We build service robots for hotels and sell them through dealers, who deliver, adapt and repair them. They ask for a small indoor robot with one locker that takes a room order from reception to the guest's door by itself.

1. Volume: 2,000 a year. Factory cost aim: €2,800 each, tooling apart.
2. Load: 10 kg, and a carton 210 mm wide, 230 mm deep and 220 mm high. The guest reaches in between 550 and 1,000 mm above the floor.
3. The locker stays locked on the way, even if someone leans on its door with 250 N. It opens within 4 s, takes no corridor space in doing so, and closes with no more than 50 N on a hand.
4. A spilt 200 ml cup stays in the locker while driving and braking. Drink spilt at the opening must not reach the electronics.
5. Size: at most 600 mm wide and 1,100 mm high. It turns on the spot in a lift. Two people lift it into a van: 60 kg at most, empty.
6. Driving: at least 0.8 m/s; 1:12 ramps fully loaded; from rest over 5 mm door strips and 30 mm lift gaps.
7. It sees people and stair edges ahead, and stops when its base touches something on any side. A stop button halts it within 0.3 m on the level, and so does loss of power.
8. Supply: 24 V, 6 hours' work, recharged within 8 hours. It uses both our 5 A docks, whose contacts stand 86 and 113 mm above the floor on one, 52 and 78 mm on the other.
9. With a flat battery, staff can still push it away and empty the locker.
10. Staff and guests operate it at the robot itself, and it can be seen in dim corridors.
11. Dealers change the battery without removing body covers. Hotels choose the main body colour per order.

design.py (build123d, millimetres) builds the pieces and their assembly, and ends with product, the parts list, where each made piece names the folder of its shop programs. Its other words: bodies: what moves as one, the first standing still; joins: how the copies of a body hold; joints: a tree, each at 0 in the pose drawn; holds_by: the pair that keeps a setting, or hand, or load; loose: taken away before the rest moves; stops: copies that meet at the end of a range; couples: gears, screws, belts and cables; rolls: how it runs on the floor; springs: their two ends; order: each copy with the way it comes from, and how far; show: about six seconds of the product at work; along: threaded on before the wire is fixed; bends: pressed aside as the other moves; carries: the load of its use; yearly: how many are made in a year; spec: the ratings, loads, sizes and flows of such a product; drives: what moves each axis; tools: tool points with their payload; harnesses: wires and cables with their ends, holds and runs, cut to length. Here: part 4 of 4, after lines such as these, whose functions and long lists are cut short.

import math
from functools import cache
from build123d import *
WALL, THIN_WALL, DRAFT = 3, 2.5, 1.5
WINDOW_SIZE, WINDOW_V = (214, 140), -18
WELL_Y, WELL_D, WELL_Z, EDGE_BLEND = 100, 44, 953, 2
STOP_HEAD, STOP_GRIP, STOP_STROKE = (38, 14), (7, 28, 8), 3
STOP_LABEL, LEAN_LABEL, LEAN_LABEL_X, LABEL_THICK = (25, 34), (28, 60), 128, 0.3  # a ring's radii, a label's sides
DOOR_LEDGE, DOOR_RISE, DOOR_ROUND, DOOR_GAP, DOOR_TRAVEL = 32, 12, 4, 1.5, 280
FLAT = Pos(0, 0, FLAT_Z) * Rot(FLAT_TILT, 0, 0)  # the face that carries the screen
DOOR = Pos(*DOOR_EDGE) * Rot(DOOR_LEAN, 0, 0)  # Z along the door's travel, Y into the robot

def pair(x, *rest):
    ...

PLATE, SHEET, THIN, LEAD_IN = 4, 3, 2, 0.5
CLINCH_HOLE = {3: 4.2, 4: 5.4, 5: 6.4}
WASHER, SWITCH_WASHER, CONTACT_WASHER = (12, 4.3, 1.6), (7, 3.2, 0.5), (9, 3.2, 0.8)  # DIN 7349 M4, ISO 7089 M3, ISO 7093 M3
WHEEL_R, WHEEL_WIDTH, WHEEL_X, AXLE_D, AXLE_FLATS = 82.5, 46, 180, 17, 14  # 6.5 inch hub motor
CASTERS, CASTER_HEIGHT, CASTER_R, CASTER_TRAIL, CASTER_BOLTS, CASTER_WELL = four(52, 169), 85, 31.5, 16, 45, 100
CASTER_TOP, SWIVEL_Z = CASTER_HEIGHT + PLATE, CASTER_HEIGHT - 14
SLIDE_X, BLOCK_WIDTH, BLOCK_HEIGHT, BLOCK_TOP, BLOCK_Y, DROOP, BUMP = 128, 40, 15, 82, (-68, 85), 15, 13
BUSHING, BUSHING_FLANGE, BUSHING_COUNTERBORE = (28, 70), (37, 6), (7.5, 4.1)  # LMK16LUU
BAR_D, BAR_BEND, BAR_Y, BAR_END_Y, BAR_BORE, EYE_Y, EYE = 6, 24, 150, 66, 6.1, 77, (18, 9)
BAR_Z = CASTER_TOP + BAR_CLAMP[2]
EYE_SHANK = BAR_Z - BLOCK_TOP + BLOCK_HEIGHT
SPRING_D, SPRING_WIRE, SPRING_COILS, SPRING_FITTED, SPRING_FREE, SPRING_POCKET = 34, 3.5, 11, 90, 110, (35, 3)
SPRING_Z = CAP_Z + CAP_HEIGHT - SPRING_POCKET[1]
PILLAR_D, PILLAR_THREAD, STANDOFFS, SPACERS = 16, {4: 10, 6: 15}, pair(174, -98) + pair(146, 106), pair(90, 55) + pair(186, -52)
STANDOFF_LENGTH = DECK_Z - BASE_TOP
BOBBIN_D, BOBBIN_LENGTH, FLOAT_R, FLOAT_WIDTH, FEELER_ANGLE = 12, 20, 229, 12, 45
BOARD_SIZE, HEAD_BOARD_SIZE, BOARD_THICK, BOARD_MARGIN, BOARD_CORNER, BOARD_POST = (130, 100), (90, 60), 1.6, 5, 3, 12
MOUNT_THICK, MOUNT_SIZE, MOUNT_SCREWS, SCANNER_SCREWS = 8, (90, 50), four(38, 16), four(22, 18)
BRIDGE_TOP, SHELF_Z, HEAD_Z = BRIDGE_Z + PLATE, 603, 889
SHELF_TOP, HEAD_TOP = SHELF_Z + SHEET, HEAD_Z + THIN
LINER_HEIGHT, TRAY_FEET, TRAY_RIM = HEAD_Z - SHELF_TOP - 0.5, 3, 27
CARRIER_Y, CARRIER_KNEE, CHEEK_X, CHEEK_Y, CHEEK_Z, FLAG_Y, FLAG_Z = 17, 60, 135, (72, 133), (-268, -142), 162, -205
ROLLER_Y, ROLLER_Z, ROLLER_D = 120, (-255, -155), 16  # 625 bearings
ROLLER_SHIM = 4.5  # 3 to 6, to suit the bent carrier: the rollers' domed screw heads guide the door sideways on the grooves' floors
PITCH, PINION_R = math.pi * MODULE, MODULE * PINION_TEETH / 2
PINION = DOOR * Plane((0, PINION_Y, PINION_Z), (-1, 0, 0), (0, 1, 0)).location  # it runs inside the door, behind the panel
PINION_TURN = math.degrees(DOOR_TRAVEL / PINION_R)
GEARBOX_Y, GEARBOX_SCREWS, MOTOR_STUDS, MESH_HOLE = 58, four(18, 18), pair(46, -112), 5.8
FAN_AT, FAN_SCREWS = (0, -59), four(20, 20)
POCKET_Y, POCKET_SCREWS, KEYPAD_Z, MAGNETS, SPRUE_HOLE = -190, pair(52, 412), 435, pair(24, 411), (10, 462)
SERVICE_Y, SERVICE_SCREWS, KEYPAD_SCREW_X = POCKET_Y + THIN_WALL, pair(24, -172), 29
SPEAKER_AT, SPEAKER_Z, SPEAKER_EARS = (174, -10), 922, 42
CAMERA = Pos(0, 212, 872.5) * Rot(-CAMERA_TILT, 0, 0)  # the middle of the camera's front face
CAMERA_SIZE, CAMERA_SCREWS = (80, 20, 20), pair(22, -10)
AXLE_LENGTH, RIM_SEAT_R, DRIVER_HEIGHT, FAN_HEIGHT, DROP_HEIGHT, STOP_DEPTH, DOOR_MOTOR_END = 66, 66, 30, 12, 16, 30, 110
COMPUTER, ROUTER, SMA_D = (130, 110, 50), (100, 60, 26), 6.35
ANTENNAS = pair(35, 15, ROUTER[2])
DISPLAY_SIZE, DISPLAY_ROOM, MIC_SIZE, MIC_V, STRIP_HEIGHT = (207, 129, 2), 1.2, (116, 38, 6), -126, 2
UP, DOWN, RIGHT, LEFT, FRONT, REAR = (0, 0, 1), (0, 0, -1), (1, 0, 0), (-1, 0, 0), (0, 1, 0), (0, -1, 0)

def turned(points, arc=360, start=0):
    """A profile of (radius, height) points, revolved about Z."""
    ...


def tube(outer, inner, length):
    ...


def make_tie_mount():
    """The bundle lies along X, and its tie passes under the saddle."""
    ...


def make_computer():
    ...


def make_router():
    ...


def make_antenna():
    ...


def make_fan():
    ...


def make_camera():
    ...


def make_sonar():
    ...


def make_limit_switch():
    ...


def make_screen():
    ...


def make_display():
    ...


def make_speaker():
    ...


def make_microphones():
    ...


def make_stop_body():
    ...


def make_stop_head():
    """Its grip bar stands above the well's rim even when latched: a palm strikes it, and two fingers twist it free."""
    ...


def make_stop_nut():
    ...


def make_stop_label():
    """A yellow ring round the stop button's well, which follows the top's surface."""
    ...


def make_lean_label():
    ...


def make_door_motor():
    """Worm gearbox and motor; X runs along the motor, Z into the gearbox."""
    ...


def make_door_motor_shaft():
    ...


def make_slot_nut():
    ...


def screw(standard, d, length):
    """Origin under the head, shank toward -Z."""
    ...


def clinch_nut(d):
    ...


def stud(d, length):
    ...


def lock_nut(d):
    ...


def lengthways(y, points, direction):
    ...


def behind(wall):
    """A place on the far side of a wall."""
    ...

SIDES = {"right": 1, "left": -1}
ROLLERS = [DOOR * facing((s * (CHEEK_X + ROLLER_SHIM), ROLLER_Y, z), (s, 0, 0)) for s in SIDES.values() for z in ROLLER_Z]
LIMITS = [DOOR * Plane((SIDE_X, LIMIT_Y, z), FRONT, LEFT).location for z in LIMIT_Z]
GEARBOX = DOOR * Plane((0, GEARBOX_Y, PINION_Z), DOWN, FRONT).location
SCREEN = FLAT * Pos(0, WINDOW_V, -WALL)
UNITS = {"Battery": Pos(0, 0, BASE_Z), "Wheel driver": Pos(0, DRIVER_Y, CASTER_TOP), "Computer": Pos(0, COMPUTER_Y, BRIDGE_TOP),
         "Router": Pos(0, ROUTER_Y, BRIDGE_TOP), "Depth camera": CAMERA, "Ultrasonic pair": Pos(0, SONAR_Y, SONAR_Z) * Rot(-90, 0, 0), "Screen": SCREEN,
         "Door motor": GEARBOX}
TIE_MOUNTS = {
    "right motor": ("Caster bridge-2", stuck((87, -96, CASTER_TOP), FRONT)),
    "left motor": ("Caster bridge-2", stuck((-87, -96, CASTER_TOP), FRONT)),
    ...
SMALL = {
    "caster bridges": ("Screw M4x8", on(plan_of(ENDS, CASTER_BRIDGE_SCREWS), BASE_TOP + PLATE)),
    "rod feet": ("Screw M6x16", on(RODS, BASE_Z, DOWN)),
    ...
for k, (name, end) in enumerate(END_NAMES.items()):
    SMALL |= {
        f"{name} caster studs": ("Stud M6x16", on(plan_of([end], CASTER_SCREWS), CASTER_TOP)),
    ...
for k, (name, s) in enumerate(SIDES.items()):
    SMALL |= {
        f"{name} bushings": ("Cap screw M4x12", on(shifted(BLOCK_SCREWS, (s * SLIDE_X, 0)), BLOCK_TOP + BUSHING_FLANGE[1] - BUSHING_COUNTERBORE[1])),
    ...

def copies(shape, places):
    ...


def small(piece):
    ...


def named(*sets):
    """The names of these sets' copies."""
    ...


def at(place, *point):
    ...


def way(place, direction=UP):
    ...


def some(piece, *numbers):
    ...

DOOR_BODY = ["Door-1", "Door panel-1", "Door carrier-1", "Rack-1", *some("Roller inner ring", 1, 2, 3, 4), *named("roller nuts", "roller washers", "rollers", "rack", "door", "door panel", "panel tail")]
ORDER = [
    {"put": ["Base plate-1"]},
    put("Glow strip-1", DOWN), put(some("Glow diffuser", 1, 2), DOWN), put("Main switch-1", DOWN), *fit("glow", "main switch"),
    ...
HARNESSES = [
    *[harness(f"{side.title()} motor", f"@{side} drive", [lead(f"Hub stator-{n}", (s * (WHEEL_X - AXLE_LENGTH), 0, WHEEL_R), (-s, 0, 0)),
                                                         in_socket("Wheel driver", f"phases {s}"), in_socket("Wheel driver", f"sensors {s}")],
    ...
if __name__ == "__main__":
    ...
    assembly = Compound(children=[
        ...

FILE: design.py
        UNITS["Computer"] * make_computer(),  # Computer-1
        UNITS["Router"] * make_router(),  # Router-1
        *copies(make_antenna(), [UNITS["Router"] * Pos(p) for p in ANTENNAS]),  # Antenna
        Pos(*FAN_AT, BRIDGE_TOP) * make_fan(),  # Fan-1
        GEARBOX * make_door_motor(),  # Door motor-1
        PINION * make_door_motor_shaft(),  # Door motor shaft-1
        *copies(make_limit_switch(), LIMITS),  # Limit switch
        *copies(tube(8.5, 5, 5), ROLLERS),  # Roller inner ring
        *copies(tube(ROLLER_D, 8.6, 5), ROLLERS),  # Roller
        CAMERA * make_camera(),  # Depth camera-1
        UNITS["Ultrasonic pair"] * make_sonar(),  # Ultrasonic pair-1

        SCREEN * make_screen(),  # Screen-1
        SCREEN * make_display(),  # Display-1
        FLAT * Pos(0, MIC_V, -WALL) * make_microphones(),  # Microphone array-1
        *copies(make_speaker(), [Pos(p) * Rot(0, 180, 0) for p in pair(*SPEAKER_AT, SPEAKER_Z)]),  # Speaker
        Pos(0, WELL_Y, WELL_Z) * make_stop_body(),  # Stop button-1
        Pos(0, WELL_Y, WELL_Z) * make_stop_head(),  # Stop button head-1
        Pos(0, WELL_Y, WELL_Z - WALL) * make_stop_nut(),  # Stop button nut-1
        Location() * make_stop_label(),  # Stop label-1
        FLAT * Pos(LEAN_LABEL_X, WINDOW_V, 0) * make_lean_label(),  # Lean label-1
        *copies(tube(6, 0, 3), lengthways(SERVICE_Y, MAGNETS, REAR)),  # Magnet
        *copies(make_slot_nut(), small("Slot nut")),  # Slot nut
        *copies(tube(CLINCH_HOLE[3], 3, BOARD_POST), small("Board post")),  # Board post
        *copies(tube(8, 5.1, ROLLER_SHIM), small("Shim")),  # Shim
        *copies(make_tie_mount(), [place for _, place in TIE_MOUNTS.values()]),  # Tie mount
        *copies(turned([(2, 0), (2, -5), (2.5, -5), (2.5, 0)]), small("Insert M4")),  # Insert M4
        *copies(clinch_nut(4), small("Clinch nut M4")),  # Clinch nut M4
        *copies(clinch_nut(5), small("Clinch nut M5")),  # Clinch nut M5
        *copies(screw("ISO7380", 3, 6), small("Screw M3x6")),  # Screw M3x6
        *copies(screw("ISO7380", 3, 8), small("Screw M3x8")),  # Screw M3x8
        *copies(screw("ISO7380", 3, 14), small("Screw M3x14")),  # Screw M3x14
        *copies(screw("ISO7380", 4, 6), small("Screw M4x6")),  # Screw M4x6
        *copies(screw("ISO7380", 4, 8), small("Screw M4x8")),  # Screw M4x8
        *copies(screw("ISO7380", 4, 10), small("Screw M4x10")),  # Screw M4x10
        *copies(screw("ISO7380", 4, 12), small("Screw M4x12")),  # Screw M4x12
        *copies(screw("ISO7380", 4, 16), small("Screw M4x16")),  # Screw M4x16
        *copies(screw("ISO7380", 5, 8), small("Screw M5x8")),  # Screw M5x8
        *copies(screw("ISO7380", 5, 10), small("Screw M5x10")),  # Screw M5x10
        *copies(screw("ISO7380", 5, 12), small("Screw M5x12")),  # Screw M5x12
        *copies(screw("ISO7380", 5, 16), small("Screw M5x16")),  # Screw M5x16
        *copies(screw("ISO7380", 6, 16), small("Screw M6x16")),  # Screw M6x16
        *copies(screw("ISO7380", 6, 30), small("Screw M6x30")),  # Screw M6x30
        *copies(screw("ISO4762", 4, 12), small("Cap screw M4x12")),  # Cap screw M4x12
        *copies(screw("ISO10642", 3, 12), small("Countersunk screw M3x12")),  # Countersunk screw M3x12
        *copies(screw("ISO10642", 4, 12), small("Countersunk screw M4x12")),  # Countersunk screw M4x12
        *copies(screw("ISO4026", 5, 6), small("Set screw M5x6")),  # Set screw M5x6
        *copies(screw("ISO4026", 5, 8), small("Set screw M5x8")),  # Set screw M5x8
        *copies(screw("TAPPING", 3.5, 9.5), small("Tapping screw 3.5x9.5")),  # Tapping screw 3.5x9.5
        *copies(screw("TAPPING", 3.5, 13), small("Tapping screw 3.5x13")),  # Tapping screw 3.5x13
        *copies(stud(4, 16), [p * behind(0) for p in small("Stud M4x16")]),  # Stud M4x16
        *copies(stud(6, 16), [p * behind(0) for p in small("Stud M6x16")]),  # Stud M6x16
        *copies(tube(*SWITCH_WASHER), small("Washer M3")),  # Washer M3
        *copies(tube(*WASHER), small("Thick washer M4")),  # Thick washer M4
        *copies(tube(*CONTACT_WASHER), small("Brass washer")),  # Brass washer
        *copies(lock_nut(4), small("Lock nut M4")),  # Lock nut M4
        *copies(lock_nut(6), small("Lock nut M6")),  # Lock nut M6
    ])


# ---------------------------------------------------------------- The product
def made(material, finish, *names):
    return {name: {"folder": name.lower().replace(" ", "_").replace("-", "_"), "material": material, "finish": finish} for name in names}


def unit(what, finish, material, grams, threads=None):
    return {"bought": what, "finish": finish, "material": material, "grams": grams, **({"threads": threads} if threads else {})}


def thread(d, start, direction, length, male=False, pitch=None):
    end = [a + b * length for a, b in zip(start, direction)]
    return {"male": male, "d": d, "pitch": pitch or {3: 0.5, 4: 0.7, 5: 0.8, 6: 1}[d], "from": list(start), "to": end}


def hinge(name, parent, point, axis, **more):
    return {"name": name, "type": "hinge", "on": parent, "moves": name, "at": list(point), "axis": list(axis), **more}


def joined(names, others, how):
    """Joins that share the names out evenly over the others."""
    return [[name, others[k * len(others) // len(names)], how] for k, name in enumerate(names)]


WHITE, NAVY, BLACK = "#f2f0ec paint", "#10163a paint", "black plastic"
HUB_MOTOR = "6.5 inch brushless servo hub motor 24 V 160 W, 8 N m, with Hall sensors, encoder, spring-applied 5 N m brake 24 V 7.2 W and tyre"
CASTER = "swivel castor, 63 polyurethane wheel, 85 high, 50 kg"
DOOR_MOTOR = "self-locking worm gear motor 24 V 10 W, 50 rpm, 0.8 N m, with Hall encoder; steel worm and bronze wheel that hold 10 N m, 12 shaft in ball bearings"
SCREEN_UNIT = "9.6 inch Android touchscreen panel 12 V 8 W"
STOP_UNIT = "emergency stop switch 16 mm, red head, latching, twist to release, two NC contacts 24 V 3 A"
STANDARDS = {"Screw": "ISO7380", "Cap screw": "ISO4762", "Countersunk": "ISO10642", "Set screw": "ISO4026", "Tapping": "TAPPING",
             "Clinch": "CLINCH", "Stud": "STUD", "Washer": "ISO7089", "Lock nut": "ISO10511"}
FOUR = (1, 2, 3, 4)

product = {
    "name": "Hotel delivery robot",
    "yearly": 2000,
    "pieces": {
        **made("ABS", WHITE, "Top cover", "Door surround", "Deck cover", "Skirt half", "Front bumper", "Rear bumper"),
        **made("PC-ABS", WHITE, "Door"),
        **made("ABS", NAVY, "Sensor shell", "Door shell", "Hatch"),
        **made("ABS", "#8c9096 plastic", "Right strip", "Left strip"),
        **made("ABS", "#16309c plastic", "Trim ring"),
        **made("ABS", "#e4e4e2 plastic", "Locker liner", "Door panel"),
        **made("PP", "#9a9da2 plastic", "Spill tray", "Gutter"),
        **made("acrylic", "#18c8ff plastic", "Light band"),
        **made("acrylic", "#1414ff plastic", "Glow diffuser"),
        **made("acrylic", BLACK, "Camera window"),
        **made("mild steel S235", "black paint", "Base plate", "Caster bridge"),
        **made("mild steel S235", WHITE, "Bridge", "Head plate"),
        **made("mild steel S235", "zinc steel", "Battery tray", "Battery strap", "Bumper carrier", "Switch plate", "Service bracket",
               "Side plate", "Shell lug", "Shelf", "Screen strap", "Motor bracket"),
        **made("aluminium 5052-H32", "aluminium", "Deck", "Scanner mount", "Door carrier"),
        **made("aluminium 6061-T6", "aluminium", "Axle block", "Axle cap", "Spring seat", "Shell stay", "Shelf leg"),
        **made("aluminium 6063-T6", "aluminium", "Post", "Jamb filler"),
        **made("free-cutting steel 11SMnPb30", "zinc steel", "Standoff", "Bridge spacer"),
        **made("spring steel", "blackened steel", "Spring", "Anti-roll bar"),
        **made("steel C45", "blackened steel", "Rack", "Pinion"),
        **made("brass C360", "nickel", "Charge contact"),
        **made("acetal (POM)", "white plastic", "Door track"),
        **made("foam", "black foam", "Battery pad"),
        **made("rubber EPDM", "black rubber", "Sill wiper"),
        **made("FR4", "green plastic", "Power board", "Motion board", "Head board"),
        "Hub stator": unit(HUB_MOTOR, "steel", "steel", 1650),
        "Hub rotor": unit(HUB_MOTOR, "aluminium", "aluminium", 1100),
        "Tyre": unit(HUB_MOTOR, "black rubber", "rubber", 400),
        "Caster plate": unit(CASTER, "zinc steel", "steel", 110),
        "Caster fork": unit(CASTER, "zinc steel", "steel", 120),
        "Caster wheel": unit(CASTER, "dark grey plastic", "polyurethane", 80),
        "Door motor": unit(DOOR_MOTOR, "zinc steel", "steel", 640, [thread(4, (x, y, 0), UP, 7) for x, y in GEARBOX_SCREWS]),
        "Door motor shaft": unit(DOOR_MOTOR, "steel", "steel", 42),
        "Battery": unit("lithium-ion battery pack 24 V 30 Ah with protection board (BMS), thermistor and switch input", "#2858a8 plastic", "ABS", 5800),
        "Wheel driver": unit("two-channel hub servo driver 24 V, 15 A rated and 30 A peak a channel, CAN, wired enable input, brake leads looped through", "black paint", "aluminium", 450),
        "Computer": unit("fanless navigation computer 24 V 25 W with inertial sensor, CAN and a socket for a cabinet fan", "dark grey paint", "aluminium", 950),
        "Router": unit("4G and Wi-Fi router 12 V 4 W, three ports", "black paint", "steel", 220, [thread(SMA_D, p, UP, 6, True, 0.7) for p in ANTENNAS]),
        "Antenna": unit("SMA rod antenna 108 long", BLACK, "ABS", 12, [thread(SMA_D, (0, 0, 0), UP, 7, pitch=0.7)]),
        "Fan": unit("fan 50 x 50 x 12, 12 V 1 W", BLACK, "PBT", 22),
        "Laser scanner": unit("planar laser scanner 270 degrees 25 m, 12 V 4 W, Ethernet", BLACK, "aluminium", 250, [thread(3, (x, y, 0), UP, 6) for x, y in SCANNER_SCREWS]),
        "Depth camera": unit("depth camera, 60 x 45 degrees, USB 5 V 2.5 W", "black paint", "aluminium", 60, [thread(3, (x, y, -CAMERA_SIZE[2] / 2), UP, 6) for x, y in CAMERA_SCREWS]),
        "Ultrasonic pair": unit("ultrasonic ranging sensor, two 16 mm heads, 5 V", BLACK, "ABS", 14),
        "Drop sensor": unit("infrared drop sensor 5 V", BLACK, "ABS", 6),
        "Limit switch": unit("reflective photoelectric sensor 5 V, 1 to 10 mm range, with socket", "orange plastic", "PBT", 12),
        "Bumper switch": unit("V3 microswitch 24 V 1 A, NC, with leads and leaf lever: trips at 1 mm, 6 mm of travel", BLACK, "PBT", 10),
        "Main switch": unit("boxed rocker switch 24 V 3 A", BLACK, "PA6", 25),
        "Service keypad": unit("key panel 24 V 2 A: start key, door key, and a lock switch with one NC and two NO contacts", "dark grey plastic", "ABS", 35),
        "Reserve battery": unit("primary lithium pack 27 V 1.5 Ah, nine CR123A cells with PTC protection, cased, with leads", BLACK, "ABS", 175),
        "Screen": unit(SCREEN_UNIT, BLACK, "aluminium", 480),
        "Display": unit(SCREEN_UNIT, "#9fd4ff plastic", "glass", 130),
        "Speaker": unit("boxed speaker 8 ohm 3 W", BLACK, "ABS", 35),
        "Microphone array": unit("six-microphone array, USB 5 V, on a foam-tape gasket", BLACK, "ABS", 25),
        "Stop button": unit(STOP_UNIT, BLACK, "PA6", 14, [thread(16, (0, 0, 0), DOWN, STOP_DEPTH, True, 1)]),
        "Stop button head": unit(STOP_UNIT, "#d01818 plastic", "PA6", 8),
        "Stop label": unit("self-adhesive yellow acrylic film ring 50 x 68", "#ffd000 plastic", "acrylic", 0.6),
        "Lean label": unit("self-adhesive yellow acrylic film label 28 x 60, printed with a sign against leaning on the robot", "#ffd000 plastic", "acrylic", 0.6),
        "Stop button nut": unit("panel nut M16x1", "nickel", "brass", 4, [thread(16, (0, 0, 0), DOWN, 4, pitch=1)]),
        "Glow strip": unit("blue LED strip 24 V 5 W, 6 wide, side-bending, self-adhesive", "white plastic", "polyimide", 25),
        "Band strip": unit("blue LED strip 12 V 4 W, 6 wide, side-bending, self-adhesive", "white plastic", "polyimide", 18),
        "Buffer": unit("rubber buffer 18 x 8 with M6 stud", "black rubber", "rubber", 8, [thread(6, (0, 0, 0), DOWN, 6, True)]),
        "Bobbin": unit("rubber bobbin mount 12 x 20, 2.2 N/mm in shear, M4 male and female", "black rubber", "rubber", 6,
                       [thread(4, (0, 0, 0), DOWN, PLATE, True), thread(4, (0, 0, BOBBIN_LENGTH), DOWN, 5)]),
        "Grommet": unit("open rubber grommet for a 40 hole", "black rubber", "rubber", 3),
        "Guide rod": unit("hardened and ground linear shaft 16 x 190, tapped M6 at both ends", "chrome", "steel", 295,
                          [thread(6, (0, 0, 0), UP, PILLAR_THREAD[6]), thread(6, (0, 0, STANDOFF_LENGTH), DOWN, PILLAR_THREAD[6])]),
        "Ball bushing": unit("flanged linear ball bushing LMK16LUU", "steel", "steel", 150),
        "Rod end": unit("maintenance-free rod end, 6 bore, M6 male", "zinc steel", "steel", 19, [thread(6, (0, 0, -EYE_SHANK), UP, 22, True)]),
        "Bar clamp": unit("half of a pipe clamp for 6, DIN 3015 light series", BLACK, "PP", 7),
        "Pile strip": unit("self-adhesive soft pile sealing strip 9 x 8, 276 long", "grey felt", "felt", 3),
        "Drain hose": unit("silicone hose 8 x 11, 240 long", "white rubber", "silicone", 13),
        "Slot nut": unit("T-slot nut M5, slot 6", "zinc steel", "steel", 3, [thread(5, (0, 0, -0.3), DOWN, 4.9)]),
        "Roller": {"bought": "BEARING 625"},
        "Roller inner ring": {"bought": "BEARING 625"},
        "Magnet": {"bought": "MAGNET 6x3"},
        "Board post": {"bought": "STANDOFF M3x12"},
        "Shim": unit("pack of shim rings 5 x 8, 4.5 thick, in steps of 0.1", "steel", "steel", 1),
        "Brass washer": unit("large brass washer 3.2 x 9 x 0.8", "nickel", "brass", 0.4),
        "Thick washer M4": unit("thick washer 4.3 x 12 x 1.6, DIN 7349", "zinc steel", "steel", 1.2),
        "Tie mount": unit("self-adhesive cable tie mount 12.5 x 12.5", "white plastic", "PA6", 0.3),
        "Insert M4": {"bought": "INSERT M4x5"},
        **{piece: {"bought": f"{standard} {piece.split()[-1]}"} for piece, _ in SMALL.values() for kind, standard in STANDARDS.items() if piece.startswith(kind)},
    },
    "bodies": {
        "frame": ["Base plate-1"],  # with both bumpers, which have no joint and float 4.5 mm on their rubber mounts
        **{f"{side} slide": [f"Axle block-{n}", f"Axle cap-{n}", f"Hub stator-{n}", f"Rod end-{n}", *some("Ball bushing", 2 * n - 1, 2 * n),
                             *named(f"{side} bushings", f"{side} cap", f"{side} axle")] for n, side in enumerate(SIDES, 1)},
        **{f"{side} wheel": [f"Hub rotor-{n}", f"Tyre-{n}"] for n, side in enumerate(SIDES, 1)},
        **{f"swivel {n}": [f"Caster fork-{n}"] for n in FOUR},
        **{f"caster {n}": [f"Caster wheel-{n}"] for n in FOUR},
        "door": DOOR_BODY,
        **{f"roller {n}": [f"Roller-{n}"] for n in FOUR},
        "pinion": ["Door motor shaft-1", "Pinion-1", *named("pinion")],
        "stop button": ["Stop button head-1"],
        "hatch": ["Hatch-1", *some("Magnet", 1, 2)],
    },
    "joins": [
        *joined(named("front caster studs", "rear caster studs"), some("Caster bridge", 1, 2), "press"),
        *joined(named("front skirt inserts", "rear skirt inserts"), some("Skirt half", 1, 2), "press"),  # all inserts are set hot
        *joined(named("tray nuts"), ["Battery tray-1"], "press"),
        *joined(named("deck posts", "spring studs"), ["Deck-1"], "press"),
        *joined(named("pocket nuts"), ["Service bracket-1"], "press"),
        *joined(named("right track nuts", "left track nuts"), some("Side plate", 1, 2), "press"),
        *joined(named("shelf nuts", "liner nuts", "motor studs"), ["Shelf-1"], "press"),
        *joined(named("head posts"), ["Head plate-1"], "press"),
        *joined(named("roller nuts"), ["Door carrier-1"], "press"),
        *joined(named("strap nuts"), some("Screen strap", 1, 2, 1, 2), "press"),
        *joined(["Light band-1", "Band strip-1", "Microphone array-1", "Screen-1", "Stop label-1", "Lean label-1"], ["Top cover-1"], "glue"),  # by adhesive tape, and two straps carry the screen
        *joined(some("Magnet", 1, 2), ["Hatch-1"], "glue"),
        *joined(["Camera window-1", "Right strip-1", "Left strip-1"], ["Sensor shell-1"], "glue"),  # the strips by tape that peels for service
        ["Door surround-1", "Door shell-1", "glue"],
        ["Display-1", "Screen-1", "glue"],
        ["Battery pad-1", "Battery strap-1", "glue"],
        ["Sill wiper-1", "Shelf-1", "glue"],
        *joined(some("Pile strip", *range(1, 7)), [*some("Jamb filler", 1, 2), "Locker liner-1"], "glue"),
        ["Drain hose-1", "Gutter-1", "press"],
        *[[f"Tie mount-{n}", host, "glue"] for n, (host, _) in enumerate(TIE_MOUNTS.values(), 1)],
        ["Glow strip-1", "Base plate-1", "glue"],
        ["Spill tray-1", "Locker liner-1", "rests"],
    ],
    "joints": [
        *[{"name": f"{side} slide", "type": "slide", "on": "frame", "moves": f"{side} slide", "at": [s * SLIDE_X, 0, BLOCK_TOP + BUSHING[1] / 2], "axis": UP,
           "range": [-DROOP, BUMP]} for side, s in SIDES.items()],  # under 0 the wheel follows a dip
        *[hinge(f"{side} wheel", f"{side} slide", (s * WHEEL_X, 0, WHEEL_R), LEFT) for side, s in SIDES.items()],
        *[hinge(f"swivel {n}", "frame", (x, y, SWIVEL_Z + 4), UP) for n, (x, y) in enumerate(CASTERS, 1)],
        *[hinge(f"caster {n}", f"swivel {n}", (x, y - CASTER_TRAIL, CASTER_R), LEFT) for n, (x, y) in enumerate(CASTERS, 1)],
        {"name": "door", "type": "slide", "on": "frame", "moves": "door", "at": at(DOOR, 0, ROLLER_Y, FLAG_Z), "axis": way(DOOR, DOWN), "range": [0, DOOR_TRAVEL]},
        *[hinge(f"roller {n}", "door", at(place), RIGHT) for n, place in enumerate(ROLLERS, 1)],
        hinge("pinion", "frame", at(PINION), way(DOOR, REAR), range=[0, PINION_TURN]),
        {"name": "stop button", "type": "slide", "on": "frame", "moves": "stop button", "at": [0, WELL_Y, WELL_Z], "axis": DOWN, "range": [0, STOP_STROKE],
         "holds_by": ["Stop button head-1", "Stop button-1"]},
        {"name": "hatch", "type": "slide", "on": "frame", "moves": "hatch", "at": [0, POCKET_Y, KEYPAD_Z], "axis": REAR, "range": [0, 40], "loose": True},  # on two magnets; a push at its top tilts it out
    ],
    "stops": [
        *[{"joint": f"{side} slide", "at": -DROOP, "between": [f"Axle block-{n}", f"Buffer-{n}"]} for n, side in enumerate(SIDES, 1)],
        *[{"joint": f"{side} slide", "at": BUMP, "between": [f"Axle cap-{n}", f"Buffer-{n + 2}"]} for n, side in enumerate(SIDES, 1)],
        {"joint": "door", "at": 0, "between": ["Roller-2", "Door track-1"]},
        {"joint": "door", "at": DOOR_TRAVEL, "between": ["Roller-1", "Door track-1"]},
    ],
    "couples": [{"follows": "door", "drive": "pinion", "ratio": math.radians(PINION_R), "between": ["Rack-1", "Pinion-1"]}],
    "springs": [
        *[{"copy": f"Spring-{n}", "from": [f"{side} slide", [s * SLIDE_X, 0, SPRING_Z]], "to": ["frame", [s * SLIDE_X, 0, SPRING_Z + SPRING_FITTED]]}
          for n, (side, s) in enumerate(SIDES.items(), 1)],
        {"copy": "Anti-roll bar-1", "from": ["right slide", [SLIDE_X, EYE_Y, BAR_Z]], "to": ["left slide", [-SLIDE_X, EYE_Y, BAR_Z]]},
    ],
    "bends": [["Sill wiper-1", "Door panel-1"], *[[pile, "Door carrier-1"] for pile in some("Pile strip", 1, 3, 5, 6)]],
    "drives": [
        *[{"joint": f"{side} wheel", "by": [f"Hub stator-{n}", f"Hub rotor-{n}"], "rated": 8, "peak": 15, "speed": 1200, "brake": True}
          for n, side in enumerate(SIDES, 1)],  # the controller keeps to 0.9 m/s and 1 m/s2
        {"joint": "pinion", "by": ["Door motor-1", "Door motor shaft-1"], "rated": 0.8, "peak": 1, "speed": 300, "brake": True},  # the bridge's current limit leaves 25 N at the closing door; the brake is the self-locking worm
    ],
    "rolls": {"along": FRONT, "wheels": [[f"{side} wheel", f"Tyre-{n}"] for n, side in enumerate(SIDES, 1)] + [[f"caster {n}", f"Caster wheel-{n}"] for n in FOUR]},
    "tools": [{"on": "Spill tray-1", "at": [0, 0, SHELF_TOP + WALL + TRAY_FEET + THIN], "payload_kg": 10}],
    "carries": [{"on": ["Spill tray-1"], "newtons": 100}],
    "harnesses": HARNESSES,
    "order": ORDER,
    "show": [
        {"move": {"roll": 700}, "seconds": 1.6},
        {"light": True, "seconds": 0.4},
        {"move": {"pinion": PINION_TURN, **{f"roller {n}": math.degrees(2 * DOOR_TRAVEL / ROLLER_D) for n in FOUR}}, "seconds": 3.3},
        {"move": {"pinion": 0, **{f"roller {n}": 0 for n in FOUR}}, "seconds": 3.3},
        {"move": {f"swivel {n}": 180 for n in FOUR}, "seconds": 0.5},
        {"move": {"roll": 0}, "seconds": 1.6},
    ],
    "spec": {"size": [508, 510, 975], "grams": 47000, "volts": 24, "run_hours": 6},
}
